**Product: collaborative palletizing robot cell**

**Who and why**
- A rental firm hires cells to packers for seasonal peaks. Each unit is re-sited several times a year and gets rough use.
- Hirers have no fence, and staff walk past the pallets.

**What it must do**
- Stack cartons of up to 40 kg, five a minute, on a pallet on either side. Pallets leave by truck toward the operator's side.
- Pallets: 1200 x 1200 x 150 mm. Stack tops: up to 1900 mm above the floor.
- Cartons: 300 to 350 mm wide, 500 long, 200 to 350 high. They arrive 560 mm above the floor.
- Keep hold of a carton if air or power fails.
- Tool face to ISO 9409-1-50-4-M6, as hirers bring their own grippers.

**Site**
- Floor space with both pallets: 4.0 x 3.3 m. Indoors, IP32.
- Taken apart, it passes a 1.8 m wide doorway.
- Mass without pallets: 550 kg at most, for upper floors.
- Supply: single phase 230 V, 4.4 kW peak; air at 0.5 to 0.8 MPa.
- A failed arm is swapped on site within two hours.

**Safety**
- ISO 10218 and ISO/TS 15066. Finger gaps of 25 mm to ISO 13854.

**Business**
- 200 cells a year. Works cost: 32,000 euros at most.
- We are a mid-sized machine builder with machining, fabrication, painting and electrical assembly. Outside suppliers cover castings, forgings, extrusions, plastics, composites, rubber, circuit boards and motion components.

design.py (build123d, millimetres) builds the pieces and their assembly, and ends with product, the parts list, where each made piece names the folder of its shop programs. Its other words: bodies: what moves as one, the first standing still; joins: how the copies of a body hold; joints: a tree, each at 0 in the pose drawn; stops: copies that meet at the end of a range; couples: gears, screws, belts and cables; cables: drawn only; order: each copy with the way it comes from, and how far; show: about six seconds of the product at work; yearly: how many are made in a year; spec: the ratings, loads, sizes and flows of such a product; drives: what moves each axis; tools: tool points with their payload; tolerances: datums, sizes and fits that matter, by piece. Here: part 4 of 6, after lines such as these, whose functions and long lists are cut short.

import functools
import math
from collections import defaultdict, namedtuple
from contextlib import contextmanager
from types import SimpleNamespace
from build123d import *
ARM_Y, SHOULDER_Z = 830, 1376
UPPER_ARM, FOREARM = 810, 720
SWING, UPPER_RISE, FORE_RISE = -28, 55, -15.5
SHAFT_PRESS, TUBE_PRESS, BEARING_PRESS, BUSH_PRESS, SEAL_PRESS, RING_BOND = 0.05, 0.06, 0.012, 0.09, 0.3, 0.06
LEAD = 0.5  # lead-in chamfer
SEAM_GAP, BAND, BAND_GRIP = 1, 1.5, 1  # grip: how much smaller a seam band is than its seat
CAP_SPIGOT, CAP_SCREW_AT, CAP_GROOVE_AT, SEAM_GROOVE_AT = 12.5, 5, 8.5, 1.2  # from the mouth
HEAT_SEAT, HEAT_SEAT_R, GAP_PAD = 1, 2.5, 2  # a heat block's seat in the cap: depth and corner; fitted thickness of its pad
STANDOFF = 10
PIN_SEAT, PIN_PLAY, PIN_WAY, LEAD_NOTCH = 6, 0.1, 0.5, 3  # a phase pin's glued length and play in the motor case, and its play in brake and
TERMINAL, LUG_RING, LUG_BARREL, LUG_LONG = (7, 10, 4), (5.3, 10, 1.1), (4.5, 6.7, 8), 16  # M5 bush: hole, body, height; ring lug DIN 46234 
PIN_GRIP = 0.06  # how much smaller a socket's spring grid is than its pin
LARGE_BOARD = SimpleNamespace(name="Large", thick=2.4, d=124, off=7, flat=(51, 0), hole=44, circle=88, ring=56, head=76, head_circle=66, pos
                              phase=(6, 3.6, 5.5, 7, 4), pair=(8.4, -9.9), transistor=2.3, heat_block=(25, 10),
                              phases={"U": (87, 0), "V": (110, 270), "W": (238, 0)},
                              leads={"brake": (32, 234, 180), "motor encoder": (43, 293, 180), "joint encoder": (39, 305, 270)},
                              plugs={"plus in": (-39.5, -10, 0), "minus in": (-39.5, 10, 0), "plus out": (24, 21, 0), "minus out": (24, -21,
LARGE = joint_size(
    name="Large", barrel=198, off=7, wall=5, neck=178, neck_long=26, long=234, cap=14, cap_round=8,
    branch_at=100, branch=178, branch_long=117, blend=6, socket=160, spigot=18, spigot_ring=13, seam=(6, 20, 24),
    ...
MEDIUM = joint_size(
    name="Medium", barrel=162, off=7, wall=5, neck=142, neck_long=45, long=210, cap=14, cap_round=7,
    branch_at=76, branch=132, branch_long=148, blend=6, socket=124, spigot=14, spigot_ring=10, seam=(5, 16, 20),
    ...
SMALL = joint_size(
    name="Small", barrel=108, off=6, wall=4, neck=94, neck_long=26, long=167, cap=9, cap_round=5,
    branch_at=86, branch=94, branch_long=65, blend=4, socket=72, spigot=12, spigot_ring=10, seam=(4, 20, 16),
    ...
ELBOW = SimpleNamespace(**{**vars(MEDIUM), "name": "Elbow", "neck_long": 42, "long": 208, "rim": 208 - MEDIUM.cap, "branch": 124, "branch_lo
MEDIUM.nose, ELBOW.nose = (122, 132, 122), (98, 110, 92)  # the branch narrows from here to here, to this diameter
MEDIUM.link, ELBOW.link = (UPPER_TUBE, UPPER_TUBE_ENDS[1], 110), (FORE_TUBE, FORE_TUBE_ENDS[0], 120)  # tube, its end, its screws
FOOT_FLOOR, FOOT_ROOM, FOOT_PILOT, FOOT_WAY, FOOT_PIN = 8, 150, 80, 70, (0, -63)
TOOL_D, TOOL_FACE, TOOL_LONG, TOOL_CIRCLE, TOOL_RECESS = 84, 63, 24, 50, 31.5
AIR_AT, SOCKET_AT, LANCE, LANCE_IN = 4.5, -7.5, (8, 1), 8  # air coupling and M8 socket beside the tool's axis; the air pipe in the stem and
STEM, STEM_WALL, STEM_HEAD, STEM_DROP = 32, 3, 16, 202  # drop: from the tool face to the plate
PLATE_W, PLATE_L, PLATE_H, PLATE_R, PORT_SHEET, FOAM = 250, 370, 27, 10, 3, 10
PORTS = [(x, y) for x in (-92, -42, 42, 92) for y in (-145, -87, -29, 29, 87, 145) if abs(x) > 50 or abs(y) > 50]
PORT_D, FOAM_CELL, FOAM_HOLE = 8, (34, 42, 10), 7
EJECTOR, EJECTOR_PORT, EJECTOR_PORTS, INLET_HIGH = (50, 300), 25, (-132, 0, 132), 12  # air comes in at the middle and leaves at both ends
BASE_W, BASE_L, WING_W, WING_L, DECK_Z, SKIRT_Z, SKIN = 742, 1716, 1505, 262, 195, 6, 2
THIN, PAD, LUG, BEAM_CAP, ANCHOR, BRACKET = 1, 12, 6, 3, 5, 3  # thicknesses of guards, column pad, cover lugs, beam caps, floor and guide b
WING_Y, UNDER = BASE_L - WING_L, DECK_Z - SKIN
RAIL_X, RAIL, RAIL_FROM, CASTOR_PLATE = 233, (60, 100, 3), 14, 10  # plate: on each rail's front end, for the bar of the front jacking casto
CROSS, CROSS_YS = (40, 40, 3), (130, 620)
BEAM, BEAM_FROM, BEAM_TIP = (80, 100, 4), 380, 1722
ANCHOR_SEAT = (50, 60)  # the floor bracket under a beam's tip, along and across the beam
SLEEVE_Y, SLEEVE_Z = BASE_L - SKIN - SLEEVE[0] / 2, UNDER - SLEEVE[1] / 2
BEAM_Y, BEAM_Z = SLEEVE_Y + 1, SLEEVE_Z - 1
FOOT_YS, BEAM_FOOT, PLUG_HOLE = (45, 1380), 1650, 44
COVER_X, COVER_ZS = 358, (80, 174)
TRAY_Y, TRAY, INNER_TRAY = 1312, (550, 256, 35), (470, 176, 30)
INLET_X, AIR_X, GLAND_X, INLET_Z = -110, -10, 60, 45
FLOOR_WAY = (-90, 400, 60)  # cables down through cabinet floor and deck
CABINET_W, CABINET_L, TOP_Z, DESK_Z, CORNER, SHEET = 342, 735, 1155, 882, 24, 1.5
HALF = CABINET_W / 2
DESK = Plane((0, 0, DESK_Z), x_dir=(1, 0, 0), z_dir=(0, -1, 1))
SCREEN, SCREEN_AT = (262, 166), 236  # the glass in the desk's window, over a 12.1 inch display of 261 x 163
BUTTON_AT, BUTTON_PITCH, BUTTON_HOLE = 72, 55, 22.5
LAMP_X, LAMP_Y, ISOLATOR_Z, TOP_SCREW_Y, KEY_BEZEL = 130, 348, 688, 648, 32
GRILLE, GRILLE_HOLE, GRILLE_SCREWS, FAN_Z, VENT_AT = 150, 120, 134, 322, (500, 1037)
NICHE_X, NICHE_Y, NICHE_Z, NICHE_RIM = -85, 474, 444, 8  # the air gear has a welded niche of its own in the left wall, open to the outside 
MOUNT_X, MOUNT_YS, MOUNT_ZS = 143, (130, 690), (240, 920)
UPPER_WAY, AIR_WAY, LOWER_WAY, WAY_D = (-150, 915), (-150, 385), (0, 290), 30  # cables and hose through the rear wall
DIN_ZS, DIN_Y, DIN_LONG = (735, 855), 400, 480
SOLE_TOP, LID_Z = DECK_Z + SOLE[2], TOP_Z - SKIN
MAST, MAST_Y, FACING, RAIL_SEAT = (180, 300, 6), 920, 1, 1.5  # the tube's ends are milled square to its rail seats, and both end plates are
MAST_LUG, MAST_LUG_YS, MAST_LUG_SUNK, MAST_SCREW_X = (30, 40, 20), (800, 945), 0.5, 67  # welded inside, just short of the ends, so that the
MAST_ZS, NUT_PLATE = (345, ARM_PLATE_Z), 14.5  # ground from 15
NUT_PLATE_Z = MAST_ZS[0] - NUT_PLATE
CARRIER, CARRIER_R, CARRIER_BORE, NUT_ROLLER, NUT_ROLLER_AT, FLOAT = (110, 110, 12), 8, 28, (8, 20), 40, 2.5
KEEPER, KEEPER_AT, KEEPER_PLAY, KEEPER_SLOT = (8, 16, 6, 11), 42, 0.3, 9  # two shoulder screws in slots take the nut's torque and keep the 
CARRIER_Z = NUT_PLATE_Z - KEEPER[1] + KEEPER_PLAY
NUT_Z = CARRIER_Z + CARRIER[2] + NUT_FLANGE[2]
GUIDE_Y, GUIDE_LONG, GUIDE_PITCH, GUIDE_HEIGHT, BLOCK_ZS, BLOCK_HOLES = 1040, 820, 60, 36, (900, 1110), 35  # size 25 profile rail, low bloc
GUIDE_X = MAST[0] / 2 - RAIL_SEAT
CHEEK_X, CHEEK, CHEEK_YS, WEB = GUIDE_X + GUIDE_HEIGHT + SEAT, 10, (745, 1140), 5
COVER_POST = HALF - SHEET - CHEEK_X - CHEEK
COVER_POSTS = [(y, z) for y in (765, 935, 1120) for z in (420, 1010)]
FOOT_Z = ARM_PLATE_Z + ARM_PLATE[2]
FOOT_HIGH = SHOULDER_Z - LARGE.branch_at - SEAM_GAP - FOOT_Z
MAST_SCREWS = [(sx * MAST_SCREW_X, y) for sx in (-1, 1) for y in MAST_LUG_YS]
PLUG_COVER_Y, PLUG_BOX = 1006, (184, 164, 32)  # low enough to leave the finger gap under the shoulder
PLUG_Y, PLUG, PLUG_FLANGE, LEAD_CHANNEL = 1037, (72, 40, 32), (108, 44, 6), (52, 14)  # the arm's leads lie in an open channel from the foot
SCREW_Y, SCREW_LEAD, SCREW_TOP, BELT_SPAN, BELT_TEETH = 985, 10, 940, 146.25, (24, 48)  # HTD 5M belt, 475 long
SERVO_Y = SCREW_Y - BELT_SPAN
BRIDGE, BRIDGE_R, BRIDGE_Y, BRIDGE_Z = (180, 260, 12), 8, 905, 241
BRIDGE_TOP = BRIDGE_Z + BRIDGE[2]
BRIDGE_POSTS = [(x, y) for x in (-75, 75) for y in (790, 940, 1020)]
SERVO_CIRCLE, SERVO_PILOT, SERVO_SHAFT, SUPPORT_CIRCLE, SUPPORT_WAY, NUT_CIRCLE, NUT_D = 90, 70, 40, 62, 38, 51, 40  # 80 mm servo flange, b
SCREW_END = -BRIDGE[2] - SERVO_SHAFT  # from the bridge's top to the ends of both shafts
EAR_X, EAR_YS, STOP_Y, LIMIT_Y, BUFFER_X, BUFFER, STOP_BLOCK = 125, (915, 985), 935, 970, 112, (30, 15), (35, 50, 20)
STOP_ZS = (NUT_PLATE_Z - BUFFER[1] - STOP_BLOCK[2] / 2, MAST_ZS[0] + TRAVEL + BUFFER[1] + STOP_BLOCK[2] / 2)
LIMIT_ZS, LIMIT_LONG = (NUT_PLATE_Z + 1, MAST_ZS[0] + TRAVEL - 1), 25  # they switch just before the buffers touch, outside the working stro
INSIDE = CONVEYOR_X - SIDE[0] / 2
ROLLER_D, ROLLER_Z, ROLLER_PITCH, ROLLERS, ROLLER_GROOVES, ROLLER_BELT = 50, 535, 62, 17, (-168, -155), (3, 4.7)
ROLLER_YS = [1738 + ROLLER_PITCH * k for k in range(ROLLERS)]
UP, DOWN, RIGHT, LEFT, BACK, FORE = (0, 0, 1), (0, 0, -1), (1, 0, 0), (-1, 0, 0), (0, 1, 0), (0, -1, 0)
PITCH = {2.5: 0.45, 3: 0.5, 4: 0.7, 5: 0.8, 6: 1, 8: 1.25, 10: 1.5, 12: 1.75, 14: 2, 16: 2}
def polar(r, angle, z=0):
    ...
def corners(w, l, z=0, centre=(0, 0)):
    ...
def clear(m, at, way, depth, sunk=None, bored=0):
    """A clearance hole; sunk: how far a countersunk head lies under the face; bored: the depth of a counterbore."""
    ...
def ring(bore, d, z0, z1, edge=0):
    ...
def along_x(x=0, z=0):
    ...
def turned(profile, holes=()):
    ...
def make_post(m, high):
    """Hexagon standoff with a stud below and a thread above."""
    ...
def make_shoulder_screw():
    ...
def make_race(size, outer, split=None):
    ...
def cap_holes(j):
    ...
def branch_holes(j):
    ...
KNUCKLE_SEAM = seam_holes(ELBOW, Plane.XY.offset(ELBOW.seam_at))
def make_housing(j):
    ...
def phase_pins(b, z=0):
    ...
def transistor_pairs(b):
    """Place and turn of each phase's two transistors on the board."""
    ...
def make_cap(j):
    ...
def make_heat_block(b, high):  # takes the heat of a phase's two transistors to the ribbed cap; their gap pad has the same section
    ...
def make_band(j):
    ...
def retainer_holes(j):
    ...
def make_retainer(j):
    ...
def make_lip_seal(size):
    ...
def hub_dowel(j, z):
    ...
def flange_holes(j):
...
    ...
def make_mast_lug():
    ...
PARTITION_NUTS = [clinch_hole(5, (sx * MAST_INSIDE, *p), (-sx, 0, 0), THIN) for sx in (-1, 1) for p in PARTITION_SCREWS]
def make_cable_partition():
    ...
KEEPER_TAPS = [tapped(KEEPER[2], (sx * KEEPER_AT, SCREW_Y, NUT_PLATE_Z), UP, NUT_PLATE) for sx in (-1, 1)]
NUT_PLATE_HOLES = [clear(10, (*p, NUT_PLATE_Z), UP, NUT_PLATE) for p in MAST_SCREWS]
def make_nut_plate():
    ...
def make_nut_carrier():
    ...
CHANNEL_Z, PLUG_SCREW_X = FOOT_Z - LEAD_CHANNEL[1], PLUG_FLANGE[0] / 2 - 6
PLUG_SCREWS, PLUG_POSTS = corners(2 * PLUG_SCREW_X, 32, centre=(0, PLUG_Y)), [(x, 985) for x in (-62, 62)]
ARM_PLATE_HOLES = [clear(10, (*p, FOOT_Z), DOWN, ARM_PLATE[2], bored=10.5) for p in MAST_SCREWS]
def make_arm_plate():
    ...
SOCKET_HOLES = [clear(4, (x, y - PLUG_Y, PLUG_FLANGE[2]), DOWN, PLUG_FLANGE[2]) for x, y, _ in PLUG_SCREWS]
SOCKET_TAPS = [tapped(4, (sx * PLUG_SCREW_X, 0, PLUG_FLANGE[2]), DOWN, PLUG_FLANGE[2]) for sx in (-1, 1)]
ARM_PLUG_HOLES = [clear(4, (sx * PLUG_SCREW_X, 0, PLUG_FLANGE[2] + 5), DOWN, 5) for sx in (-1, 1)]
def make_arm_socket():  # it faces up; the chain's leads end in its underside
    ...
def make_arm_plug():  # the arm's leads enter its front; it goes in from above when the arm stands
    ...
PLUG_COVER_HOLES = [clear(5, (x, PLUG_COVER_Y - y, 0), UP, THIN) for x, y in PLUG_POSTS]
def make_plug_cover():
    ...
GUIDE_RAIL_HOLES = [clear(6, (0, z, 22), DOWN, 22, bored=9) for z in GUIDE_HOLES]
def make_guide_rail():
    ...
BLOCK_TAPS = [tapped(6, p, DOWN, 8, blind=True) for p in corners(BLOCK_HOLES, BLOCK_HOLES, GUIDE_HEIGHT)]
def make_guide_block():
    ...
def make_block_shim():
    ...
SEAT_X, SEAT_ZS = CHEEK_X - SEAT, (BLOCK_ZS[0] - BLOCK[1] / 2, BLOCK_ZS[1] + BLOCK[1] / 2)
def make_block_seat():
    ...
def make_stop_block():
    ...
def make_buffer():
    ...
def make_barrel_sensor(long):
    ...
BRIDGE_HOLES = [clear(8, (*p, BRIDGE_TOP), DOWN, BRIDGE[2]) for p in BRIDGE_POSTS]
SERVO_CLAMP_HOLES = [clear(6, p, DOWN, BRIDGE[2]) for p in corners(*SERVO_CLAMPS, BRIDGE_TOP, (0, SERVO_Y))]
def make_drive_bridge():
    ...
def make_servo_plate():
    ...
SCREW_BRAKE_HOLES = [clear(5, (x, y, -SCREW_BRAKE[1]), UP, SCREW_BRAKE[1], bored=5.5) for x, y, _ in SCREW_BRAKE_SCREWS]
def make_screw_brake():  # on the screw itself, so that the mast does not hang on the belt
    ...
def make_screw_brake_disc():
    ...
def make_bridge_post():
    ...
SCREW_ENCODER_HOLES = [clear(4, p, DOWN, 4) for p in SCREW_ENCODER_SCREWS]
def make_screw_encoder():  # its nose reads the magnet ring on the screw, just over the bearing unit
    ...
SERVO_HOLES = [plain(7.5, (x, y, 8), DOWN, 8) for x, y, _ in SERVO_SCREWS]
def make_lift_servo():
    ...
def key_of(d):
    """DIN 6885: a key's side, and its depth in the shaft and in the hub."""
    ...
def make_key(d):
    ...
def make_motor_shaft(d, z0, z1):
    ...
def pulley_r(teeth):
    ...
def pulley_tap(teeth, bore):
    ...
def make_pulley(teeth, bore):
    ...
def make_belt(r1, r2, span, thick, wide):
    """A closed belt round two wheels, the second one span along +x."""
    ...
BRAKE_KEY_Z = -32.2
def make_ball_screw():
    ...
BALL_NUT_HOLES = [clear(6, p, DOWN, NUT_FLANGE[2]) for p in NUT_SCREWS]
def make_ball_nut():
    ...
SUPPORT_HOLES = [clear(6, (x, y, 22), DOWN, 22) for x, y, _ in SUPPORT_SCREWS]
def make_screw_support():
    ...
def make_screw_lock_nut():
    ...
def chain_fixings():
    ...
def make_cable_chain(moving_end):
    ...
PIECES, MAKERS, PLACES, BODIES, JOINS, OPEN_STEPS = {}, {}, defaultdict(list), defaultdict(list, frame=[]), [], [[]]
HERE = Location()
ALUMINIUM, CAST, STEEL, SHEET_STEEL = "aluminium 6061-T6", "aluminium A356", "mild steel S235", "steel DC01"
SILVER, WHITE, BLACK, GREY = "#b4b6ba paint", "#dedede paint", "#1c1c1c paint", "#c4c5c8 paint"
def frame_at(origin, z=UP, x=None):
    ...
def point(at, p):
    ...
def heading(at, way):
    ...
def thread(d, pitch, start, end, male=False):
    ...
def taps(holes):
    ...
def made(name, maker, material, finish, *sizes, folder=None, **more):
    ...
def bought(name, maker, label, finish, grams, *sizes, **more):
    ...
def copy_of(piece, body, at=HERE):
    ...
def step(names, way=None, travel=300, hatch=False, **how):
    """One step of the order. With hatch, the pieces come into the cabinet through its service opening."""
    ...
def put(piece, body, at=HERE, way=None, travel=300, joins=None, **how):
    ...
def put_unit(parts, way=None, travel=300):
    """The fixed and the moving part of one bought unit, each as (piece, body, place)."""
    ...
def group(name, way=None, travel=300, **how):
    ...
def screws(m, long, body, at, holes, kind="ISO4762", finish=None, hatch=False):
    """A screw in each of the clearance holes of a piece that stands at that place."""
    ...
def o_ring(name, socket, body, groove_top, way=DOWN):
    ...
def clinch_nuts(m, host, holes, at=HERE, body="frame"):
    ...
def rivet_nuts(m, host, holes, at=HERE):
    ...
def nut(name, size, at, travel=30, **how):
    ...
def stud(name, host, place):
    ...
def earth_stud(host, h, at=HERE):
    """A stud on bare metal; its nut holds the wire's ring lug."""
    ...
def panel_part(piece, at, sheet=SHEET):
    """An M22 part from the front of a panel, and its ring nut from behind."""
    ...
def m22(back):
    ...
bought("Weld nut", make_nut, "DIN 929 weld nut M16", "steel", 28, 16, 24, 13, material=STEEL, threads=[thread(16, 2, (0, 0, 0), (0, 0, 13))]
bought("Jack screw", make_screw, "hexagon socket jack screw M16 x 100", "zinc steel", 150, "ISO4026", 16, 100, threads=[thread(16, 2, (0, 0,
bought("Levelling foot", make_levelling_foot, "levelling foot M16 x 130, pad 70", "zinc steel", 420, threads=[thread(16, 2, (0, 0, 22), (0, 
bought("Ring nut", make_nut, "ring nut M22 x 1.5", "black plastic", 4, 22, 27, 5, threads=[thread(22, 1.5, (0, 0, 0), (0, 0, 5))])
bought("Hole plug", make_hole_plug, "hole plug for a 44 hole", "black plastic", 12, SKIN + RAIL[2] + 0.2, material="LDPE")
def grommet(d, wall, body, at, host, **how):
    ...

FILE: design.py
def build_base():
    for name, maker in (("Beam sleeve", make_beam_sleeve), ("Base rail", make_base_rail), ("Cross tube", make_cross_tube), ("Column pad", make_column_pad), ("Cover lug", make_cover_lug),
                        ("Beam cap", make_beam_cap), ("Floor bracket", make_floor_bracket), ("Bracket cheek", make_bracket_cheek)):
        made(name, maker, STEEL, WHITE)
    for name, maker in (("Deck", make_deck), ("Wing", make_wing), ("Wing end", make_wing_end), ("Front cover", make_front_cover), ("Sensor plate", make_sensor_plate)):
        made(name, maker, SHEET_STEEL, WHITE)
    with group("base weldment"):  # MIG fillet welds on the tubes, stitch welds on the sheets
        sleeve = put("Beam sleeve", "frame", Pos(0, SLEEVE_Y, SLEEVE_Z))
        rivet_nuts(8, sleeve, SLEEVE_NUTS, Pos(0, SLEEVE_Y, SLEEVE_Z))
        rails = [put("Base rail", "frame", Pos(sx * RAIL_X, 0, 0), FORE, 50, {sleeve: "weld"}) for sx in (-1, 1)]
        on_rails = dict.fromkeys(rails, "weld")
        made("Castor plate", make_castor_plate, STEEL, WHITE, threads=taps(CASTOR_TAPS))
        for sx, rail in zip((-1, 1), rails):
            put("Castor plate", "frame", Pos(sx * RAIL_X, RAIL_FROM - CASTOR_PLATE, RAIL_Z), FORE, 30, {rail: "weld"})
        for y in CROSS_YS:
            at = Pos(0, y, UNDER - CROSS[1] / 2)
            rivet_nuts(6, put("Cross tube", "frame", at, UP, 60, on_rails), CROSS_NUTS, at)
        put("Column pad", "frame", HERE, UP, 60, on_rails)
        for x, y in FEET:
            put("Weld nut", "frame", Pos(x, y, UNDER - RAIL[1] - 13), DOWN, 30, {rails[x > 0]: "weld"})
        with group("deck", UP, 250):
            deck = put("Deck", "frame", joins=on_rails)
            clinch_nuts(4, deck, DECK_NUTS)
            earth_stud(deck, DECK_EARTH)
        with group("wing", path=[[0, 5, 0], [0, 0, 250]]):
            wing = put("Wing", "frame", joins={deck: "weld", sleeve: "weld"})
            clinch_nuts(4, wing, WING_NUTS)
        for sx in (-1, 1):
            put("Wing end", "frame", Pos(sx * (WING_W - SKIN) / 2 - SKIN / 2, 0, 0), (sx, 0, 0), 30, {wing: "weld"})
            put("Cover lug", "frame", Pos(sx * COVER_X, 0, 0), FORE, 30, {deck: "weld"})
    for p in FEET:
        put("Levelling foot", "frame", Pos(*p, 0), DOWN, 90)
        nut("Foot lock nut", "ISO4035 M16", Pos(*p, UNDER - RAIL[1] + RAIL[2]), 110)
    for p in FEET[:2]:
        put("Hole plug", "frame", Pos(*p, DECK_Z), UP, 20, {rails[p[0] > 0]: "snap"})
    put(bought("Air receiver", make_receiver, "aluminium air receiver 15 L, 1.1 MPa, with feet, safety valve and drain port", "aluminium", 4700), "frame", HERE, DOWN, 160)
    screws(6, 16, "frame", HERE, RECEIVER_HOLES)
    put("Front cover", "frame", HERE, FORE, 30)
    screws(5, 10, "frame", HERE, FRONT_COVER_HOLES, "ISO7380", "zinc steel")
    bought("Pallet sensor", make_pallet_sensor, "photoelectric pallet sensor 24 V, 30 barrel on its flange", "dark grey plastic", 140, threads=taps(SENSOR_TAPS))
    for hand, side in ((-1, "Left"), (1, "Right")):
        made(f"{side} side beam", make_side_beam, STEEL, WHITE, hand)
        under = BEAM_Z - BEAM[1] / 2
        with group(f"{side.lower()} beam", (hand, 0, 0), 400):
            beam = put(f"{side} side beam", "frame", Pos(0, BEAM_Y, BEAM_Z))
            put(made("Beam nut strip", make_nut_strip, STEEL, "steel", BEAM_STRIP), "frame", frame_at((0, BEAM_Y + BEAM[0] / 2 - BEAM[2], BEAM_Z), BACK, (hand, 0, 0)), (-hand, 0, 0), 680, {beam: "weld"})
            put("Beam cap", "frame", frame_at((hand * BEAM_TIP, BEAM_Y, BEAM_Z), (hand, 0, 0), BACK), (hand, 0, 0), 20, {beam: "weld"})
            put("Weld nut", "frame", Pos(hand * BEAM_FOOT, BEAM_Y, under - 13), DOWN, 30, {beam: "weld"})
            bracket = put("Floor bracket", "frame", frame_at((hand * BEAM_TIP, BEAM_Y, 0), UP, (hand, 0, 0)), DOWN, 30, {beam: "weld"})
            for sy in (-1, 1):
                put("Bracket cheek", "frame", frame_at((hand * BEAM_TIP, BEAM_Y + sy * (ANCHOR_SEAT[1] - BEAM_CAP) / 2, 0), (0, -hand, 0), (hand, 0, 0)), (0, sy, 0), 20, {bracket: "weld"})
            put("Jack screw", "frame", Pos(hand * BEAM_FOOT, BEAM_Y, under + 76), UP, 110)  # levels the tip while its bracket is anchored, then is wound back
            nut("Foot lock nut", "ISO4035 M16", frame_at((hand * BEAM_FOOT, BEAM_Y, under - 13), DOWN))
            put("Hole plug", "frame", Pos(hand * BEAM_FOOT, BEAM_Y, BEAM_Z + BEAM[1] / 2), UP, 20, {beam: "snap"})
        screws(10, 20, "frame", HERE, [clear(10, (hand * x, BASE_L, BEAM_Z), FORE, SKIN) for x in BEAM_BOLTS], "ISO7380")
    for k, on in enumerate(WING_SENSORS + SIDE_SENSORS):
        at = Location(on)
        with group(f"pallet sensor {k + 1}", on.z_dir, 80):
            put("Sensor plate", "frame", at)
            put("Pallet sensor", "frame", at, -on.z_dir, 30)
            screws(4, 8, "frame", at, [clear(4, (x, y, SKIN), DOWN, SKIN) for x, y, _ in SENSOR_FIXINGS], "ISO7380", "zinc steel")
        screws(4, 8, "frame", at, SENSOR_PLATE_HOLES, "ISO7380", "zinc steel")
    put(made("Deck tray", make_tray, SHEET_STEEL, GREY, TRAY), "frame", Pos(0, TRAY_Y, DECK_Z), UP, 60)
    put(made("Inner tray", make_tray, SHEET_STEEL, GREY, INNER_TRAY), "frame", Pos(0, TRAY_Y, DECK_Z + SKIN), UP, 60)
    screws(4, 8, "frame", Pos(0, TRAY_Y, DECK_Z + SKIN), tray_holes(), "ISO7380", "zinc steel")
    rear = lambda x: frame_at((x, BASE_L, INLET_Z), BACK, LEFT)
    put(bought("Mains inlet", make_mains_inlet, "wall-mounting mains inlet IEC 60309, 230 V 32 A with earth", "#2a55a0 plastic", 290), "frame", rear(INLET_X), BACK, 60)
    screws(4, 10, "frame", rear(INLET_X), INLET_HOLES)
    panel_part(bought("Air inlet", make_panel_part, "bulkhead air fitting G1/2", "nickel", 70, AIR_INLET, 30, threads=[thread(G_HALF, G_HALF_PITCH, (0, 0, 18), (0, 0, 4)), *m22(30)]), rear(AIR_X), SKIN)
    panel_part(bought("Cable gland", make_gland, "cable gland M22 with strain relief and an insert for two cables", "black plastic", 14, threads=m22(12)), rear(GLAND_X), SKIN)


# ---------------------------------------------------------------- Cabinet
def on_mount(y, z, out=0):
    return Location(MOUNT) * Pos(-y, z, out)


def on_desk(x, up):
    return Location(DESK) * Pos(x, up, 0)


CONTROLS = {"Key switch": ("key switch 24 V, 22 mm, run, manual and brake release, with two opening contacts and a closing one for the last", "chrome", PUSH_BUTTON, (5, 20, 8, 24)), "White button": ("push button 24 V, 22 mm", "white plastic", PUSH_BUTTON),
            "Blue button": ("push button 24 V, 22 mm", "#2f5fc4 plastic", PUSH_BUTTON), "Green button": ("push button 24 V, 22 mm", "#3db83a plastic", PUSH_BUTTON),
            "Emergency stop button": ("emergency stop button, two opening contacts, 22 mm", "#d8201e plastic", STOP_BUTTON)}
CONTROL_BACK = 42


def build_cabinet():
    for name, maker in (("Cabinet floor", make_cabinet_floor), ("Right wall", make_right_wall), ("Left wall", make_left_wall), ("Cabinet back", make_cabinet_back), ("Cabinet front", make_cabinet_front),
                        ("Desk", make_desk), ("Mounting plate", make_mounting_plate), ("Service panel", make_service_panel), ("Air niche", make_air_niche)):
        made(name, maker, SHEET_STEEL, WHITE)
    with group("cabinet", UP, 60):
        with group("cabinet shell"):  # TIG corner seams, ground flush
            right = put("Right wall", "frame")
            with group("mounting plate", LEFT, 60):
                plate = put("Mounting plate", "frame", joins={right: "weld"})
                clinch_nuts(4, plate, MOUNT_NUTS)
                earth_stud(plate, MOUNT_EARTH)
            floor = put("Cabinet floor", "frame", HERE, LEFT, 60, {right: "weld"})
            back = put("Cabinet back", "frame", HERE, BACK, 60, {right: "weld", floor: "weld"})
            with group("air niche", LEFT, 100):  # its corner is welded shut
                niche = put("Air niche", "frame", joins={floor: "weld", back: "weld"})
                clinch_nuts(4, niche, NICHE_NUTS)
            with group("left wall", LEFT, 60):
                left = put("Left wall", "frame", joins={floor: "weld", back: "weld", niche: "weld"})
                clinch_nuts(5, left, HATCH_NUTS)
            put("Cabinet front", "frame", HERE, FORE, 60, {right: "weld", left: "weld", floor: "weld"})
            with group("desk", UP, 60):
                desk = put("Desk", "frame", joins={right: "weld", left: "weld", back: "weld"})
                clinch_nuts(5, desk, DESK_NUTS)
                for h in DESK_STUDS:
                    stud("Screen stud", desk, frame_at(h.at, h.way))
        screws(5, 6, "frame", HERE, DESK_NUTS, "ISO7380", "zinc steel")  # they close the threads for a bracket, such as a signal tower's
        for x, z in (UPPER_WAY, AIR_WAY, LOWER_WAY):
            grommet(WAY_D, SHEET, "frame", Location(along_y(CABINET_L - SHEET, x, z)), back)
        put(bought("Touchscreen", make_touchscreen, "open-frame capacitive touchscreen 12.1 inch 24 V 15 W, with gasket, for rear mounting", "#050505 plastic", 1900), "frame", on_desk(0, SCREEN_AT), -DESK.z_dir, 50, hatch=True)
        for h in DESK_STUDS:
            nut("Screen nut, thread lock", "ISO4032 M5", frame_at(h.at, h.way) * Pos(0, 0, SHEET + SCREEN_EAR), hatch=True)
        for x, (name, (label, finish, head, *key)) in zip(BUTTON_XS, CONTROLS.items()):
            panel_part(bought(name, make_panel_part, label, finish, 45, head, CONTROL_BACK, *key, threads=m22(CONTROL_BACK)), on_desk(x, BUTTON_AT))
        bought("Signal lamp", make_panel_part, "LED signal lamp 24 V 2 W, 22 mm", "#9a9c9e plastic", 60, LAMP, 25, threads=m22(25))
        for sx in (-1, 1):
            panel_part("Signal lamp", Pos(sx * LAMP_X, LAMP_Y, TOP_Z))
        panel_part(bought("Isolator", make_isolator, "rotary isolator switch 2 pole 230 V 32 A", "#d4d4d6 plastic", 160, threads=m22(60)), Location(along_y(z=ISOLATOR_Z)))
        bought("Vent grille", make_grille, "vent grille 150 with filter mat", "#cfd0d2 plastic", 90, threads=taps(GRILLE_TAPS))
        put("Vent grille", "frame", Location(FAN_FACE), FORE, 20)
        put(bought("Fan", make_fan, "fan 24 V 5 W, 120 mm, with guard", "black plastic", 280), "frame", Location(FAN_FACE), BACK, 50, hatch=True)
        screws(4, 12, "frame", Location(FAN_FACE), FAN_HOLES, hatch=True)
        put("Vent grille", "frame", Location(VENT_FACE), RIGHT, 20)
        screws(4, 10, "frame", Location(VENT_FACE), [clear(4, p, UP, SHEET) for p in corners(GRILLE_SCREWS, GRILLE_SCREWS, -SHEET)], hatch=True)
    in_niche = [h for h in FLOOR_HOLES if h.at[0] < NICHE_X and h.at[1] > NICHE_Y]
    screws(6, 16, "frame", HERE, [h for h in FLOOR_HOLES if h not in in_niche], hatch=True)
    put("Cap screw M6x16, thread lock", "frame", Pos(*in_niche[0].at), path=[[0, 0, 50], [-HALF, 0, 0]])
    grommet(NICHE_WAY.d, SHEET, "frame", frame_at(NICHE_WAY.at, LEFT), niche)
    for name, u in AIR_UNITS.items():
        at = on_mount(*u.at, MOUNT_X - NICHE_X)
        put(bought(name, make_air_module, u.label, u.finish, u.grams, name), "frame", at, LEFT, 100)
        screws(4, 8, "frame", at, air_holes(name))
    grommet(FLOOR_WAY[2], 2 * SKIN, "frame", Pos(*FLOOR_WAY[:2], DECK_Z + SKIN), "Deck-1", hatch=True)
    for name, u in SCREWED_UNITS.items():
        put(bought(name, make_screwed_unit, u.label, u.finish, u.grams, name), "frame", on_mount(*u.at), LEFT, 100)
        screws(4, 8, "frame", on_mount(*u.at), unit_holes(u))
    bought("DIN rail", make_din_rail, "DIN rail 35 x 7.5, 480 long", "zinc steel", 160)
    for z in DIN_ZS:
        with group(f"rail at {z}", LEFT, 100):
            rail = put("DIN rail", "frame", on_mount(DIN_Y, z))
            for name, u in RAIL_UNITS.items():
                if u.at[1] == z:
                    put(bought(name, make_rail_unit, u.label + ", with rail clip", u.finish, u.grams, name), "frame", on_mount(*u.at), BACK, 520, {rail: "clamp"})
        screws(4, 6, "frame", on_mount(DIN_Y, z), DIN_HOLES, "ISO7380", "zinc steel")
    with group("service panel", LEFT, 30):
        earth_stud(put("Service panel", "frame"), PANEL_EARTH)
    screws(5, 6, "frame", HERE, HATCH_HOLES, "ISO7380", "zinc steel")


# ---------------------------------------------------------------- Column
def post(m, high):
    return bought(f"Standoff M{m}x{high:g}", make_post, f"hexagon standoff M{m} x {high:g}, male and female", "brass" if m == 3 else "zinc steel", round(0.016 * m * m * high + 0.4, 1), m, high,
                  threads=[thread(m, PITCH[m], (0, 0, 0), (0, 0, -2 * m), male=True), thread(m, PITCH[m], (0, 0, high), (0, 0, high - 2.4 * m))])


def key(bore):
    side = key_of(bore)[0]
    return bought(f"Key for shaft {bore}", make_key, f"parallel key DIN 6885 A {side} x {side} x 18", "steel", side - 1.5, bore)


def fit_pulley(teeth, bore, body, at, way):
    tap = pulley_tap(teeth, bore)
    piece = bought(f"Pulley {teeth}T bore {bore}", make_pulley, f"HTD 5M pulley, {teeth} teeth, bore {bore} with keyway", "aluminium", round(teeth ** 2 * 0.115), teeth, bore, threads=taps([tap]))
    put(key(bore), body, at, heading(at, LEFT), 8)
    name = put(piece, body, at, way, 30)
    long = 8 if teeth < 30 else 25
    screws(5, long, body, at, [tap._replace(at=(bore / 2 - 1 + long, 0, 11))], "ISO4026")
    return name


ARM_SOCKET = Pos(0, PLUG_Y, CHANNEL_Z)

def build_column():
    for name, maker in (("Sole plate", make_sole_plate), ("Cheek", make_cheek), ("Column web", make_column_web), ("Mast", make_mast), ("Mast lug", make_mast_lug)):
        made(name, maker, STEEL, BLACK)
    for name, maker in (("Nut plate", make_nut_plate), ("Nut carrier", make_nut_carrier)):
        made(name, maker, "wear steel 450 HB", "blackened steel")
    for name, maker in (("Block seat", make_block_seat), ("Block shim", make_block_shim)):
        made(name, maker, STEEL, "blackened steel")
    made("Cable partition", make_cable_partition, "galvanised steel DX51D", "zinc steel")
    for name, maker in (("Side cover", make_side_cover), ("Rear cover", make_rear_cover), ("Column lid", make_column_lid), ("Plug cover", make_plug_cover)):
        made(name, maker, SHEET_STEEL, BLACK)
    made("Lid wiper", make_lid_wiper, "rubber EPDM", "black rubber")
    made("Arm plate", make_arm_plate, ALUMINIUM, BLACK)
    made("Drive bridge", make_drive_bridge, ALUMINIUM, "aluminium")
    made("Bridge post", make_bridge_post, ALUMINIUM, "aluminium")
    made("Stop block", make_stop_block, ALUMINIUM, "aluminium")
    made("Servo plate", make_servo_plate, STEEL, "zinc steel")
    guide, ball_screw, servo = f"profile rail 25, {GUIDE_LONG} long, with two blocks", "ball screw 25 x 10 with flanged nut", "AC servo motor 230 V 750 W 2.4 N m 3000 rpm with brake 3.2 N m and absolute encoder"
    bought("Screw brake", make_screw_brake, "spring applied brake 24 V 8 N m", "blackened steel", 680)
    bought("Screw brake disc", make_screw_brake_disc, PIECES["Screw brake"]["bought"], "steel", 110)
    bought("Screw encoder", make_screw_encoder, "magnetic encoder 5 V, read head on its post", "aluminium", 35)
    bought("Screw magnet ring", turned, "magnet ring 25 x 40 x 5 for the screw's encoder", "blackened steel", 30, ring(25 + RING_BOND, 40, 47, 52, 0.3))
    bought("Guide rail", make_guide_rail, guide, "steel", 2660)
    bought("Guide block", make_guide_block, guide, "steel", 510, threads=taps(BLOCK_TAPS))
    bought("Ball screw", make_ball_screw, ball_screw, "steel", 2520, threads=[thread(17, 1, (0, 0, -13), (0, 0, 0), male=True)])
    bought("Ball nut", make_ball_nut, ball_screw, "steel", 560)
    bought("Screw bearing unit", make_screw_support, "fixed bearing unit FK17, two angular contact bearings", "blackened steel", 700)
    bought("Screw bearing sleeve", turned, PIECES["Screw bearing unit"]["bought"], "steel", 100, ring(17, 26, -2, 46, 0.3))
    bought("Screw lock nut", make_screw_lock_nut, "self-locking bearing nut M17 x 1", "steel", 20, threads=[thread(17, 1, (0, 0, -12), (0, 0, -2))])
    bought("Lift servo", make_lift_servo, servo, "black paint", 3490)
    bought("Lift servo shaft", make_motor_shaft, servo, "steel", 220, 19, -SERVO_SHAFT, 59.9)
    bought("Lift belt", make_belt, "toothed belt HTD 5M, 475 x 15", "black rubber", 30, pulley_r(BELT_TEETH[0]), pulley_r(BELT_TEETH[1]), BELT_SPAN, 2, 15, material="rubber CR")
    bought("Buffer", make_buffer, "rubber buffer 30 x 15, M8 stud", "black rubber", 30, threads=[thread(8, PITCH[8], (0, 0, 0), (0, 0, -16), male=True)])
    bought("Limit switch", make_barrel_sensor, "inductive limit switch M12 24 V", "nickel", 20, LIMIT_LONG, threads=[thread(12, 1, (0, 0, 0), (0, 0, -LIMIT_LONG), male=True)])
    cheeks = {sx: Pos(sx * (CHEEK_X + CHEEK / 2), 0, 0) for sx in (-1, 1)}
    outside = lambda sx, places: [clear(6, (sx * (CHEEK_X + CHEEK), *p), (-sx, 0, 0), CHEEK) for p in places]

    def stop(sx, z, way):
        at = frame_at((sx * CHEEK_X, STOP_Y, z), UP, (sx, 0, 0))
        with group(f"stop {len(PLACES['Stop block']) + 1}", UP, 400 if way == DOWN else 60):
            put("Stop block", "frame", at)
            put("Buffer", "frame", frame_at((sx * BUFFER_X, STOP_Y, z + way[2] * STOP_BLOCK[2] / 2), way), way, 20)
        screws(6, 20, "frame", HERE, outside(sx, [p for p in STOP_SCREWS if p[1] == z]))

    with group("column", UP, 60):
        with group("column weldment"):  # MIG fillet welds, round a mandrel that is screwed to both cheeks at the blocks' holes
            sole = put("Sole plate", "frame")
            sides = [put("Cheek", "frame", at, UP, 30, {sole: "weld"}) for at in cheeks.values()]
            for y, way in ((CHEEK_YS[0], FORE), (CHEEK_YS[1] - WEB, BACK)):
                put("Column web", "frame", Pos(0, y, 0), way, 30, dict.fromkeys([sole, *sides], "weld"))
        earth_stud("Column web-1", WEB_EARTH, Pos(0, CHEEK_YS[0], 0))
        for sx in cheeks:
            stop(sx, STOP_ZS[0], UP)
        seat = put("Block seat", "frame", HERE, UP, 300)
        bought("Spring pin 6x14", turned, "coiled spring pin ISO 8750 6 x 14", "steel", 2, ring(3, 6, 0, 14, LEAD), material="spring steel")
        for p in SEAT_PIN_PLACES:
            put("Spring pin 6x14", "frame", frame_at((CHEEK_X + CHEEK, *p), LEFT), RIGHT, 20, {sides[1]: "press", seat: "press"})
        with group("mast with its drive", UP, 1000):
            with group("mast weldment"):
                mast = put("Mast", "mast")
                for sx in cheeks:
                    put(made("Rail nut strip", make_nut_strip, STEEL, "steel", MAST_STRIP), "mast", frame_at((sx * (MAST[0] / 2 - MAST[2]), GUIDE_Y, 0), (sx, 0, 0), UP), UP, 850, {mast: "weld"})
                for z, way in zip(MAST_ZS, (DOWN, UP)):
                    for x, y in MAST_SCREWS:
                        put("Mast lug", "mast", frame_at((x, y, z - way[2] * MAST_LUG_SUNK), way, (x, 0, 0)), way, 30, {mast: "weld"})
            with group("cable partition", UP, 800):
                clinch_nuts(5, put("Cable partition", "mast"), PARTITION_NUTS, body="mast")
            screws(5, 12, "mast", HERE, MAST_SIDE_HOLES)
            put("Nut plate", "mast", HERE, DOWN, 30)
            screws(10, 30, "mast", HERE, NUT_PLATE_HOLES)
            grommet(MAST_WAY.d, MAST[2], "mast", frame_at(MAST_WAY.at, BACK), mast)
            for sx in cheeks:
                rail = frame_at((sx * GUIDE_X, GUIDE_Y, 0), (sx, 0, 0), (0, sx, 0))
                put("Guide rail", "mast", rail, (sx, 0, 0), 30)
                screws(6, 25, "mast", rail, GUIDE_RAIL_HOLES)
                for z in BLOCK_ZS:
                    put("Guide block", "frame", rail * Pos(0, z, 0), UP, 330)
            screw, motor = Pos(0, SCREW_Y, BRIDGE_TOP), Pos(0, SERVO_Y, BRIDGE_Z)
            with group("screw with its nut", DOWN, 640):
                put_unit([("Ball screw", "lift screw", screw), ("Ball nut", "mast", Pos(0, SCREW_Y, NUT_Z))])
                put("Nut carrier", "mast", Pos(0, SCREW_Y, CARRIER_Z), DOWN, 140)
                screws(6, 22, "mast", Pos(0, SCREW_Y, NUT_Z), BALL_NUT_HOLES)
                d, long = NUT_ROLLER
                bought("Nut roller", turned, f"hardened bearing roller {d} x {long}", "steel", 8, ring(0, d, -long / 2, long / 2, LEAD), material="bearing steel 100Cr6")
                for sy in (-1, 1):
                    put("Nut roller", "mast", frame_at((0, SCREW_Y + sy * NUT_ROLLER_AT, NUT_PLATE_Z - d / 2), BACK), UP, 10)
                put("Screw magnet ring", "lift screw", screw, DOWN, 110, {"Ball screw-1": "glue"})
            d, long, m, thread_long = KEEPER
            bought("Shoulder screw, thread lock", make_shoulder_screw, f"shoulder screw ISO 7379 {d} x {long}, M{m}", "blackened steel", 13, threads=[thread(m, PITCH[m], (0, 0, 0), (0, 0, -thread_long), male=True)])
            for h in KEEPER_TAPS:
                put("Shoulder screw, thread lock", "mast", frame_at(h.at, DOWN), DOWN, 30)
            with group("lift drive", DOWN, 130):
                put("Drive bridge", "frame")
                put_unit([("Screw bearing unit", "frame", screw), ("Screw bearing sleeve", "lift screw", screw)], UP, 30)
                screws(6, 30, "frame", screw, SUPPORT_HOLES)
                put("Screw encoder", "frame", screw, UP, 60)
                screws(4, 10, "frame", screw, SCREW_ENCODER_HOLES)
                with group("servo on its plate", DOWN, 200):
                    put("Servo plate", "frame", motor)
                    put_unit([("Lift servo", "frame", motor), ("Lift servo shaft", "lift rotor", motor)], UP, 50)
                    screws(6, 16, "frame", motor, SERVO_HOLES)
                screws(6, 20, "frame", HERE, SERVO_CLAMP_HOLES)  # tightened when the belt is on and tensioned
            put("Screw lock nut", "lift screw", screw, DOWN, 60)
            put(key(14), "lift screw", screw * Pos(0, 0, BRAKE_KEY_Z), LEFT, 8)
            brake = Pos(0, SCREW_Y, BRIDGE_Z)
            put_unit([("Screw brake", "frame", brake), ("Screw brake disc", "lift screw", brake)], DOWN, 60)
            screws(5, 20, "frame", brake, SCREW_BRAKE_HOLES)
            fit_pulley(BELT_TEETH[0], 19, "lift rotor", motor * Pos(0, 0, -SERVO_SHAFT), DOWN)
            fit_pulley(BELT_TEETH[1], 14, "lift screw", screw * Pos(0, 0, SCREW_END), DOWN)
            put("Lift belt", "frame", motor * frame_at((0, 0, 11 - SERVO_SHAFT), UP, BACK), in_place="threaded")
            for p in BRIDGE_POSTS:
                put("Bridge post", "frame", Pos(*p, SOLE_TOP), DOWN, 30)
            screws(8, 25, "frame", HERE, BRIDGE_HOLES)
        # While the mast hangs on the crane, the right blocks are slid to their holes and screwed against the seat's edge: that sets it plumb.
        # Then the left gaps are measured and shimmed. The drive is screwed down last, where the nut runs freely.
        screws(6, 22, "frame", HERE, outside(1, BLOCK_SCREWS))
        for z in BLOCK_ZS:
            put("Block shim", "frame", frame_at((-SEAT_X, GUIDE_Y, z), LEFT, FORE), UP, 300)
        screws(6, 22, "frame", HERE, outside(-1, BLOCK_SCREWS))
        screws(8, 30, "frame", HERE, SOLE_POSTS)
        for sx in cheeks:
            stop(sx, STOP_ZS[1], DOWN)
        for z in LIMIT_ZS:
            put("Limit switch", "frame", frame_at((-EAR_X - 2, LIMIT_Y, z), RIGHT), LEFT, 40)
            nut("Sensor nut", "ISO4035 M12x1", frame_at((-CHEEK_X - CHEEK, LIMIT_Y, z), LEFT))
        grommet(CHEEK_WAY[2], CHEEK, "frame", frame_at((-CHEEK_X - CHEEK, *CHEEK_WAY[:2]), LEFT), sides[0])
        chain = "cable chain 28 x 50, bend radius 50, with end brackets"
        step([copy_of(bought("Cable chain", make_cable_chain, chain, "black plastic", 260, False, material="PA6"), "frame"),
              copy_of(bought("Cable chain moving end", make_cable_chain, chain, "black plastic", 30, True, material="PA6"), "mast")], in_place="threaded")
        for body, holes in zip(("frame", "mast"), chain_fixings()):
            screws(5, 10, body, HERE, holes)
        for sx in cheeks:
            for p in COVER_POSTS:
                put(post(5, COVER_POST), "frame", frame_at((sx * (CHEEK_X + CHEEK), *p), (sx, 0, 0)), (sx, 0, 0), 20)
            put("Side cover", "frame", Pos(sx * (HALF - SHEET / 2), 0, 0), (sx, 0, 0), 30)
            screws(5, 10, "frame", HERE, cover_holes((765, 935), sx * HALF), "ISO7380", "zinc steel")
    screws(10, 25, "frame", HERE, SOLE_HOLES)
    put("Rear cover", "frame", HERE, UP, 1000)
    screws(5, 10, "frame", HERE, REAR_COVER_HOLES, "ISO7380", "zinc steel")
    with group("column lid", UP, 40):
        lid = put("Column lid", "frame")
        put("Lid wiper", "frame", HERE, UP, 20, {lid: "glue"})
    screws(5, 10, "frame", HERE, LID_HOLES, "ISO7380", "zinc steel")
    put("Arm plate", "mast", HERE, UP, 30)
    screws(10, 30, "mast", HERE, ARM_PLATE_HOLES)
    put(bought("Arm socket", make_arm_socket, "modular socket 48 V, two contacts each of 70 A and 25 A, signal pins and air coupling 12 to 8", "nickel", 170, threads=taps(SOCKET_TAPS)), "mast", ARM_SOCKET, UP, 50)
    screws(4, 12, "mast", ARM_SOCKET, SOCKET_HOLES)


def plug_in_arm():
    put(bought("Arm connector", make_arm_plug, "keyed modular plug 48 V, two contacts each of 70 A and 25 A, signal pins and air coupling", "nickel", 190), "mast", ARM_SOCKET, UP, 20)
    screws(4, 10, "mast", ARM_SOCKET, ARM_PLUG_HOLES)
    for p in PLUG_POSTS:
        put(post(5, PLUG_BOX[2] - THIN), "mast", Pos(*p, FOOT_Z), UP, 20)
    lid = frame_at((0, PLUG_COVER_Y, FOOT_Z + PLUG_BOX[2]), DOWN, RIGHT)
    put("Plug cover", "mast", lid, path=[[0, 0, PLUG_BOX[2] + 1], [0, PLUG_BOX[1] + 20, 0]])
    screws(5, 10, "mast", lid, PLUG_COVER_HOLES, "ISO7380", "zinc steel")


# ---------------------------------------------------------------- Arm
OUT, SIDEWAYS = Vector(polar(1, SWING)), Vector(polar(1, SWING + 90))
UPPER_WAY_OUT, FORE_WAY_OUT = (OUT * math.cos(math.radians(a)) + Vector(UP) * math.sin(math.radians(a)) for a in (UPPER_RISE, FORE_RISE))
Axis6 = namedtuple("Axis6", "name size centre at housing output")


def axis_of(name, j, centre, to_cap, branch, housing, output):
    return Axis6(name, j, centre, frame_at(centre - to_cap * j.branch_at, to_cap, branch), housing, output)


J1 = axis_of("base", LARGE, Vector(0, ARM_Y, SHOULDER_Z), Vector(UP), SIDEWAYS, "turret", "mast")
J2 = axis_of("shoulder", LARGE, J1.centre + SIDEWAYS * LARGE.reach, SIDEWAYS, UPPER_WAY_OUT, "upper arm", "turret")
J3 = axis_of("elbow", MEDIUM, J2.centre + UPPER_WAY_OUT * UPPER_ARM, SIDEWAYS, -UPPER_WAY_OUT, "upper arm", "forearm")
KNUCKLE = axis_of("knuckle", ELBOW, J3.centre - SIDEWAYS * (MEDIUM.branch_at + SEAM_GAP + ELBOW.branch_at), -SIDEWAYS, FORE_WAY_OUT, "forearm", None)
J4 = axis_of("wrist 1", SMALL, KNUCKLE.centre + FORE_WAY_OUT * FOREARM, -SIDEWAYS, -FORE_WAY_OUT, "forearm", "wrist link 1")
J5 = axis_of("wrist 2", SMALL, J4.centre + SIDEWAYS * SMALL.reach, -OUT, -SIDEWAYS, "wrist link 1", "wrist link 2")
J6 = axis_of("wrist 3", SMALL, J5.centre + OUT * SMALL.reach, Vector(UP), -OUT, "wrist link 2", "gripper")
AXES = (J1, J2, J3, J4, J5, J6)
FIRST_SCREW = {J1.name: RIGHT, J2.name: heading(J1.at, BACK), J3.name: FORE_WAY_OUT, J4.name: heading(J5.at, BACK), J5.name: heading(J6.at, BACK), J6.name: RIGHT}  # of each output's seam
TOOL = Pos(point(J6.at, (0, 0, TOOL_Z)))
PLATE = TOOL * Pos(0, 0, -STEM_DROP)
FOAM_Z = -PLATE_H - PORT_SHEET - FOAM
PARTS = {}  # each joint's copies by what they are


def retainer_of(j):
    return "bearing nut" if j.nut else "clamp ring"


def dowel(d, long):
    return bought(f"Dowel {d}x{long}", turned, f"ISO2338 {d}x{long}", None, None, ring(0, d, 0, long, d / 10))


def joint_pieces(j):
    n, g, b = j.name, j.grams, j.board
    ring_thread = lambda male: {"threads": [thread(*j.nut, (0, 0, 0), (0, 0, j.retainer_long - 2.7), male)]} if j.nut else {}
    made(f"{n} housing", make_housing, CAST, SILVER, j, **ring_thread(False))
    made(f"{n} {retainer_of(j)}", make_retainer, "aluminium 7075-T6", "aluminium", j, **ring_thread(True))
    made(f"{b.name} heat block", make_heat_block, ALUMINIUM, "aluminium", b, j.heat_block_long)
    bought(f"{b.name} gap pad", make_heat_block, "thermal gap pad {} x {}, 6 W/mK, 2.5 thick when free".format(*b.heat_block), "grey rubber", round(math.prod(b.heat_block) / 130, 1), b, GAP_PAD, material="silicone")
    made(f"{n} cap", make_cap, ALUMINIUM, SILVER, j)
    made(f"{n} seam band", make_band, "rubber EPDM", "#a9abaf rubber", j)
    for name, maker in (("output flange", make_output_flange), ("hub", make_hub)):
        made(f"{n} {name}", maker, "aluminium 7075-T6", "aluminium", j)
    for name, maker in (("cable tube", make_cable_tube), ("bearing plate", make_bearing_plate), ("motor case", make_motor_case), ("encoder cup", make_encoder_cup)):
        made(f"{n} {name}", maker, ALUMINIUM, "aluminium", j)
    made(f"{n} rotor shaft", make_rotor_shaft, "alloy steel 42CrMo4", "steel", j)
    made(f"{b.name} drive board", make_drive_board, "FR4", "green", b)
    amps = 25 if j is SMALL else 70
    bought(f"{n} phase pin", make_phase_pin, f"crimp pin {b.phase[1]:g} for {amps} A, in an insulating sleeve {j.board_z - j.case_end + PIN_SEAT - 1:g} long", "orange plastic", round(b.phase[1] ** 2 / 2), j)
    bought(f"{b.name} phase socket", make_board_bush, f"solder-in socket with spring grid for a {b.phase[1]:g} pin, {amps} A", "brass", round(b.phase[1] ** 2 / 12, 1), b, b.phase[1] - PIN_GRIP, *b.phase[2:], material="brass")
    gear, roller = f"strain wave reducer size {j.gear}, ratio {j.ratio}", "crossed roller bearing {} x {} x {}".format(*j.bearing)
    ball = "BEARING 6805" if j is SMALL else "sealed ball bearing {} x {} x {}".format(*j.ball)
    motor, brake = f"frameless brushless motor 48 V {j.watts} W", f"spring applied brake 48 V {j.brake_nm} N m"
    bought(f"{n} circular spline", make_circular_spline, gear, "steel", g["spline"], j)
    bought(f"{n} flexspline", make_flexspline, gear, "steel", g["flex"], j)
    bought(f"{n} wave generator", make_wave_generator, gear, "steel", g["wave"], j)
    for name, outer in (("inner", False), ("outer", True)):
        bought(f"{n} output bearing {name} ring", make_race, roller, "steel", round(g["bearing"] * (0.42 + 0.16 * outer)), j.bearing, outer, j.race)
        bought(f"{n} rotor bearing {name} ring", make_race, ball, "steel", round(g["ball"] * (0.35 + 0.3 * outer)), j.ball, outer)
    for name, size in (("lip seal", j.seal), ("inner lip seal", j.inner_seal)):
        bought(f"{n} {name}", make_lip_seal, "rotary lip seal {} x {} x {}".format(*size), "black rubber", round(size[0] / 5), size, material="rubber NBR")
    bought(f"{n} friction shim", make_friction_shim, f"diamond coated friction shim for gear size {j.gear}, friction 0.45", "steel", round(j.boss[0] ** 2 / 2200, 1), j)
    bought(f"{n} stator", make_stator, motor, "copper", g["stator"], j)
    bought(f"{n} rotor", make_rotor, motor, "blackened steel", g["rotor"], j)
    bought(f"{n} wave washer", make_wave_washer, f"wave washer for a {j.ball[1]} bearing, 0.4 thick, 2.5 high when free", "steel", round(j.ball[1] / 35, 1), j, material="spring steel")
    bought(f"{n} brake", make_brake, brake, "blackened steel", round(0.92 * g["brake"]), j)
    bought(f"{n} brake disc", make_brake_disc, brake, "steel", round(0.07 * g["brake"]), j)
    bought(f"{n} support bush", make_support_bush, f"polymer plain bearing {j.tube[0]} x {j.tube[0] + 4} x 4", "#d9c98a plastic", 2, j, material="acetal (POM)")
    bought(f"{n} motor encoder", make_motor_encoder, "absolute magnetic encoder 5 V 14 bit, one turn, read head", "#1d5c34 plastic", round(b.head / 4), j, threads=taps(motor_head_taps(j)))
    bought(f"{n} motor encoder ring", make_motor_encoder_ring, "magnet ring for the motor's encoder", "blackened steel", round(b.ring / 4), j)
    bought(f"{n} joint encoder", make_joint_encoder, "absolute magnetic encoder 5 V 20 bit, read head", "#1d5c34 plastic", round(b.head / 4), j)
    bought(f"{n} joint encoder ring", make_joint_encoder_ring, "magnet ring for the joint's encoder", "blackened steel", round(b.ring / 2), j)


def build_joint(a):
    """One joint, built aside: the output side from the front, gear, motor, brake, encoders and board from the rear."""
    j, at, rotor, got = a.size, a.at, a.name + " rotor", PARTS.setdefault(a.name, {})
    rear, front = heading(at, UP), heading(at, DOWN)
    output = frame_at(at.position, rear, FIRST_SCREW[a.name])

    def fit(what, body, way=None, z=0, **joins):
        got[what] = put(f"{j.name} {what}", body, (output if body == a.output else at) * Pos(0, 0, z), way, j.long + 20, {got[other.replace("_", " ")]: kind for other, kind in joins.items()})

    def bearing(kind, z, inner, way):
        return put_unit([(f"{j.name} {kind} bearing inner ring", inner, at * Pos(0, 0, z)), (f"{j.name} {kind} bearing outer ring", a.housing, at * Pos(0, 0, z))], way, j.long)

    fit("housing", a.housing)
    with group(f"{a.name} output", front, j.long):
        fit("hub", a.output)
        put(dowel(*j.dowel[:2]), a.output, output * Pos(*hub_dowel(j, j.hub_front - j.dowel[1] / 2)), front, 30, {got["hub"]: "press"})
        fit("friction shim", a.output, rear)
        fit("flexspline", a.output, rear)
        screws(*j.boss_screws[:2], a.output, output, flexspline_holes(j))
        fit("cable tube", a.output, front, hub="press")
        JOINS.append([bearing("output", j.retainer_long, a.output, front)[0], got["hub"], "press"])
    with group(f"{a.name} retainer", front, 30):  # set with thread lock
        got["retainer"] = put(f"{j.name} {retainer_of(j)}", a.housing, at)
        fit("lip seal", a.housing, front, retainer="press")
    if j.clamp:
        screws(*j.clamp[1:3], a.housing, at, retainer_holes(j))
    with group(f"{a.name} flange", front, 30):
        fit("output flange", a.output)
        o_ring(f"{j.name} seam", j.socket, a.output, output * Pos(0, 0, -SEAM_GAP - SEAM_GROOVE_AT))
    screws(*j.hub_screws[:2], a.output, output, flange_holes(j))
    fit("circular spline", a.housing, rear)
    with group(f"{a.name} motor", rear, j.long):
        fit("motor case", a.housing)
        fit("stator", a.housing, front, motor_case="glue")
        pins = [put(f"{j.name} phase pin", a.housing, at * Pos(*p), rear, 20, {got["motor case"]: "glue"}) for p in phase_pins(j.board)]  # they come on the stator's leads
        fit("wave washer", a.housing, front, j.rear_bearing + j.ball[2])
        with group(f"{a.name} shaft", front, j.long):
            fit("rotor shaft", rotor)
            fit("rotor", rotor, rear, rotor_shaft="glue")
            races = [bearing("rotor", z, rotor, way) for z, way in ((j.rear_bearing, rear), (j.front_bearing, front))]
        fit("bearing plate", a.housing, front)
        for (inner, outer), seat in zip(races, ("motor case", "bearing plate")):  # retaining compound sets under the wave washer's preload
            JOINS.extend([[inner, got["rotor shaft"], "press"], [outer, got[seat], "glue"]])
        fit("wave generator", rotor, front, rotor_shaft="press")
        put(f"{j.name} inner lip seal", rotor, at * frame_at((0, 0, j.spline + 1), DOWN), front, 30, {got["wave generator"]: "press"})
    screws(*j.spline_screws[:2], a.housing, at, case_flange_holes(j))
    put_unit([(f"{j.name} brake", a.housing, at), (f"{j.name} brake disc", rotor, at)], rear, j.long)
    fit("motor encoder ring", rotor, rear, rotor_shaft="glue")  # both rings with a retaining compound of medium strength, which lets go for service
    with group(f"{a.name} encoders", rear, j.long):
        fit("encoder cup", a.housing)
        fit("support bush", a.housing, rear, encoder_cup="press")
        fit("motor encoder", a.housing, front)
        fit("joint encoder", a.housing, rear)
        screws(2.5, 12, a.housing, at, head_holes(j, j.cup_end + 4))
    screws(*j.brake_screws, a.housing, at, cup_screw_holes(j))
    fit("joint encoder ring", a.output, rear, cable_tube="glue")
    step([copy_of(post(3, STANDOFF), a.housing, at * Pos(*p)) for p in post_circle(j.board, j.cup_end)], rear, 60)
    with group(f"{a.name} board", rear, 60):
        board = put(f"{j.board.name} drive board", a.housing, at * Pos(0, 0, j.board_z))
        for pin, p in zip(pins, phase_pins(j.board, j.board_top)):
            put(f"{j.board.name} phase socket", a.housing, at * Pos(*p), rear, 10, {board: "solder", pin: "press"})
        for x, y, _ in terminals(j.board).values():
            put("Power terminal", a.housing, at * Pos(x, y, j.board_top), rear, 10, {board: "solder"})
    screws(3, 8, a.housing, at * Pos(0, 0, j.board_z), board_holes(j.board))


def connect_supply(a):
    """The 10 mm2 wires end in ring lugs that lie flat on the board's terminals. The elbow is the last joint on them."""
    for name, (x, y, turned_by) in terminals(a.size.board).items():
        if a is not J3 or name.endswith("out"):
            at = a.at * Pos(x, y, a.size.board_top + TERMINAL[2]) * Rot(0, 0, turned_by)
            put("Ring lug", a.housing, at, heading(at, UP), 30)
            screws(5, 8, a.housing, at, LUG_HOLE, finish="zinc steel")


def close_seam(j, body, at, holes, band, band_at, bearer):
    screws(*j.seam[:2], body, at, holes)
    put(band, body, band_at, joins={bearer: "press"}, in_place="opened")  # stretched over the screws, where it stands 0.5 proud; drawn flush


def close_branch(a):
    j = a.size
    close_seam(j, a.housing, a.at, branch_holes(j), f"{j.name} seam band", a.at * Location(along_x(j.branch_long - j.spigot, j.branch_at)), PARTS[a.name]["housing"])

def build_arm():
    for j in (LARGE, MEDIUM, SMALL):
        joint_pieces(j)
    bought("Power terminal", make_board_bush, "solder-in terminal bush M5, 70 A", "brass", 2.5, LARGE_BOARD, 5, *TERMINAL, material="brass", threads=[thread(5, PITCH[5], (0, 0, TERMINAL[2]), (0, 0, -LARGE_BOARD.thick))])
    bought("Ring lug", make_ring_lug, "ring lug DIN 46234 5-10", "nickel", 2.3, material="copper")
    made("Foot band", make_band, "rubber EPDM", "#161616 rubber", LARGE, folder="large_seam_band")
    on_branch = lambda a: a.at * Location(along_x(z=a.size.branch_at))
    base = Pos(0, ARM_Y, FOOT_Z)
    put(dowel(6, 16), "mast", base * Pos(*FOOT_PIN, -9), UP, 20, {"Arm plate-1": "press"})
    foot = put(made("Arm foot", make_arm_foot, ALUMINIUM, BLACK), "mast", base, UP, 30)
    screws(12, 35, "mast", base, FOOT_HOLES)
    with group("base joint", UP, 40):
        build_joint(J1)
    close_seam(LARGE, "mast", base, FOOT_SEAM, "Foot band", base * Pos(0, 0, FOOT_HIGH - LARGE.spigot), foot)
    plug_in_arm()
    with group("shoulder joint", SIDEWAYS, 40):
        build_joint(J2)
    close_branch(J1)
    with group("upper arm", UPPER_WAY_OUT, 40):
        with group("elbow joint"):
            build_joint(J3)
        tube = put(made("Upper arm tube", make_link_tube, ALUMINIUM, "#141414 paint", UPPER_LINK), "upper arm", on_branch(J2), -UPPER_WAY_OUT, 70, {PARTS["elbow"]["housing"]: "glue"})
        screws(4, 16, "upper arm", J3.at, branch_holes(MEDIUM))
        put(made("Upper arm sleeve", make_upper_sleeve, ALUMINIUM, SILVER), "upper arm", on_branch(J2), -UPPER_WAY_OUT, 70, {tube: "glue"})
        screws(4, 30, "upper arm", on_branch(J2), UPPER_SLEEVE_SCREWS)
        o_ring("Large seam", LARGE.socket, "upper arm", on_branch(J2) * Pos(0, 0, LARGE.branch_long - SEAM_GROOVE_AT))
    close_branch(J2)
    with group("forearm", -SIDEWAYS, 40):
        knuckle = put(made("Elbow housing", make_housing, CAST, SILVER, ELBOW), "forearm", KNUCKLE.at)
        tube = put(made("Forearm tube", make_link_tube, ALUMINIUM, "#141414 paint", FORE_LINK), "forearm", on_branch(KNUCKLE), FORE_WAY_OUT, 60, {knuckle: "glue"})
        screws(4, 10, "forearm", KNUCKLE.at, branch_holes(ELBOW))
        put(made("Wrist sleeve", make_wrist_sleeve, ALUMINIUM, SILVER), "forearm", on_branch(J4), FORE_WAY_OUT, 60, {tube: "glue"})
        screws(4, 10, "forearm", on_branch(J4), WRIST_SLEEVE_SCREWS)
        o_ring("Small seam", SMALL.socket, "forearm", on_branch(J4) * Pos(0, 0, SMALL.branch_long - SEAM_GROOVE_AT))
    close_seam(MEDIUM, "forearm", KNUCKLE.at, KNUCKLE_SEAM, "Medium seam band", KNUCKLE.at, knuckle)
    for a in (J4, J5, J6):
        with group(f"{a.name} joint", heading(a.at, LEFT), 30):
            build_joint(a)
        close_branch(a)
    tool = Pos(J6.at.position)
    through_floor = lambda m: [thread(m, 1, (0, 0, 0), (0, 0, TOOL_ROOF - TOOL_FLOOR), male=True)]
    with group("tool flange", DOWN, 40):
        put(made("Tool flange", make_tool_flange, ALUMINIUM, BLACK), "gripper", tool)
        put(bought("Tool air coupling", make_air_coupling, "air coupling M12 x 1, swivelling push-in 8 above, sealed socket 8 below", "nickel", 14, threads=through_floor(12)), "gripper", tool * Pos(AIR_AT, 0, TOOL_FLOOR), UP, 30)
        put(bought("Tool socket", make_tool_socket, "keyed panel socket M8, 4 pole", "nickel", 4, threads=through_floor(8)), "gripper", tool * Pos(SOCKET_AT, 0, TOOL_FLOOR), UP, 30)
    screws(SMALL.seam[0], 16, "gripper", tool, TOOL_SEAM)
    for a in AXES:
        connect_supply(a)
    for a in (*AXES, KNUCKLE):
        j = a.size
        size, at = MEDIUM.name if j is ELBOW else j.name, a.at * Pos(-j.off, 0, j.rim)
        with group(f"{a.name} cap", heading(at, UP), 40):
            cap = put(f"{size} cap", a.housing, at)
            for x, y, turned_by in transistor_pairs(j.board) if a in AXES else ():  # bonded with heat conducting adhesive
                pad = a.at * Pos(x, y, j.pad_z) * Rot(0, 0, turned_by)
                block = put(f"{j.board.name} heat block", a.housing, pad * Pos(0, 0, GAP_PAD), heading(at, DOWN), 30, {cap: "glue"})
                put(f"{j.board.name} gap pad", a.housing, pad, heading(at, DOWN), 10, {block: "glue"})
            o_ring(f"{size} cap", j.cap_seat, a.housing, at * Pos(0, 0, -CAP_GROOVE_AT))
        screws(3, 8, a.housing, a.at, cap_holes(j), finish="zinc steel")  # the thread lock seals the cap's tapped holes


def build_gripper():
    """Twenty cells of 1340 mm2 lift 1340 N at 50 kPa under the air's pressure. When the air stops, the ejector's non-return valve keeps the chamber shut;
    only its release valve, which is closed without current, lets the carton go. Four screws free the gripper: its pipe slides out of the coupling, and its lead unplugs."""
    under = PLATE * Pos(0, 0, -PLATE_H - PORT_SHEET)
    put(dowel(6, 16), "gripper", TOOL * Pos(TOOL_CIRCLE / 2, 0, -7), DOWN, 20, {"Tool flange-1": "press"})
    with group("stem", DOWN, 20):  # TIG fillet welds
        stem = put(made("Stem", make_stem, "stainless steel 304", "chrome"), "gripper", TOOL)
        put(made("Stem head", make_stem_head, "stainless steel 304", BLACK), "gripper", TOOL, UP, 20, {stem: "weld"})
        put(made("Stem foot", make_stem_foot, "stainless steel 304", "chrome"), "gripper", PLATE, DOWN, 20, {stem: "weld"})
    screws(6, 20, "gripper", TOOL, STEM_HEAD_HOLES)
    with group("vacuum plate", DOWN, 230):
        put(made("Vacuum plate", make_vacuum_plate, ALUMINIUM, "#232323 paint"), "gripper", PLATE)
        with group("ejector", DOWN, 40):
            put(bought("Ejector", make_ejector, "plug-in multistage vacuum ejector for 0.35 MPa, suction 1300 L/min on 360 NL/min of air, with push-in inlet 8, silencers, dust filter, "
                       "non-return valve, vacuum switch and release valve 12 V", "#232323 plastic", 420), "gripper", PLATE)
            for y in EJECTOR_PORTS:
                o_ring("Ejector", EJECTOR_PORT, "gripper", PLATE * Pos(0, y, EJECTOR_GROOVE), UP)
        put(made("Air pipe", make_air_pipe, "stainless steel 304", "steel"), "gripper", TOOL * Pos(AIR_AT, 0, 0), UP, 30)  # shut in between the ejector's inlet and the coupling
        with group("ports", DOWN, 30):
            ports = put(made("Port plate", make_port_plate, "aluminium 5052-H32", "#232323 paint"), "gripper", under)
            bought("Port check valve", make_check_valve, "vacuum check valve M8 x 1", "brass", 4, threads=[thread(PORT_D, 1, (0, 0, 0), (0, 0, -PORT_SHEET), male=True)])
            step([copy_of("Port check valve", "gripper", under * Pos(*p, PORT_SHEET)) for p in PORTS], UP, 15)
        JOINS.append([ports, "Vacuum plate-1", "glue"])  # a soft flange sealant, which only seals: the screws hold the plate
        screws(3, 10, "gripper", under, PORT_PLATE_HOLES)
        put(made("Foam pad", make_foam_pad, "foam", "#1a1a1a rubber"), "gripper", PLATE * Pos(0, 0, FOAM_Z), DOWN, 20, {ports: "glue"})
    screws(6, 20, "gripper", PLATE, STEM_FOOT_HOLES, finish="zinc steel")


# ---------------------------------------------------------------- Conveyor, pallets and carton
def on_roller(y):
    return frame_at((0, y, ROLLER_Z), RIGHT, BACK)


def on_bearing(hand):
    return frame_at((hand * INSIDE, ROLLER_YS[-1], ROLLER_Z), (-hand, 0, 0), (0, -hand, 0))


def roller_body(k):
    return "drive roller" if k == ROLLERS - 1 else f"roller {k + 1}"
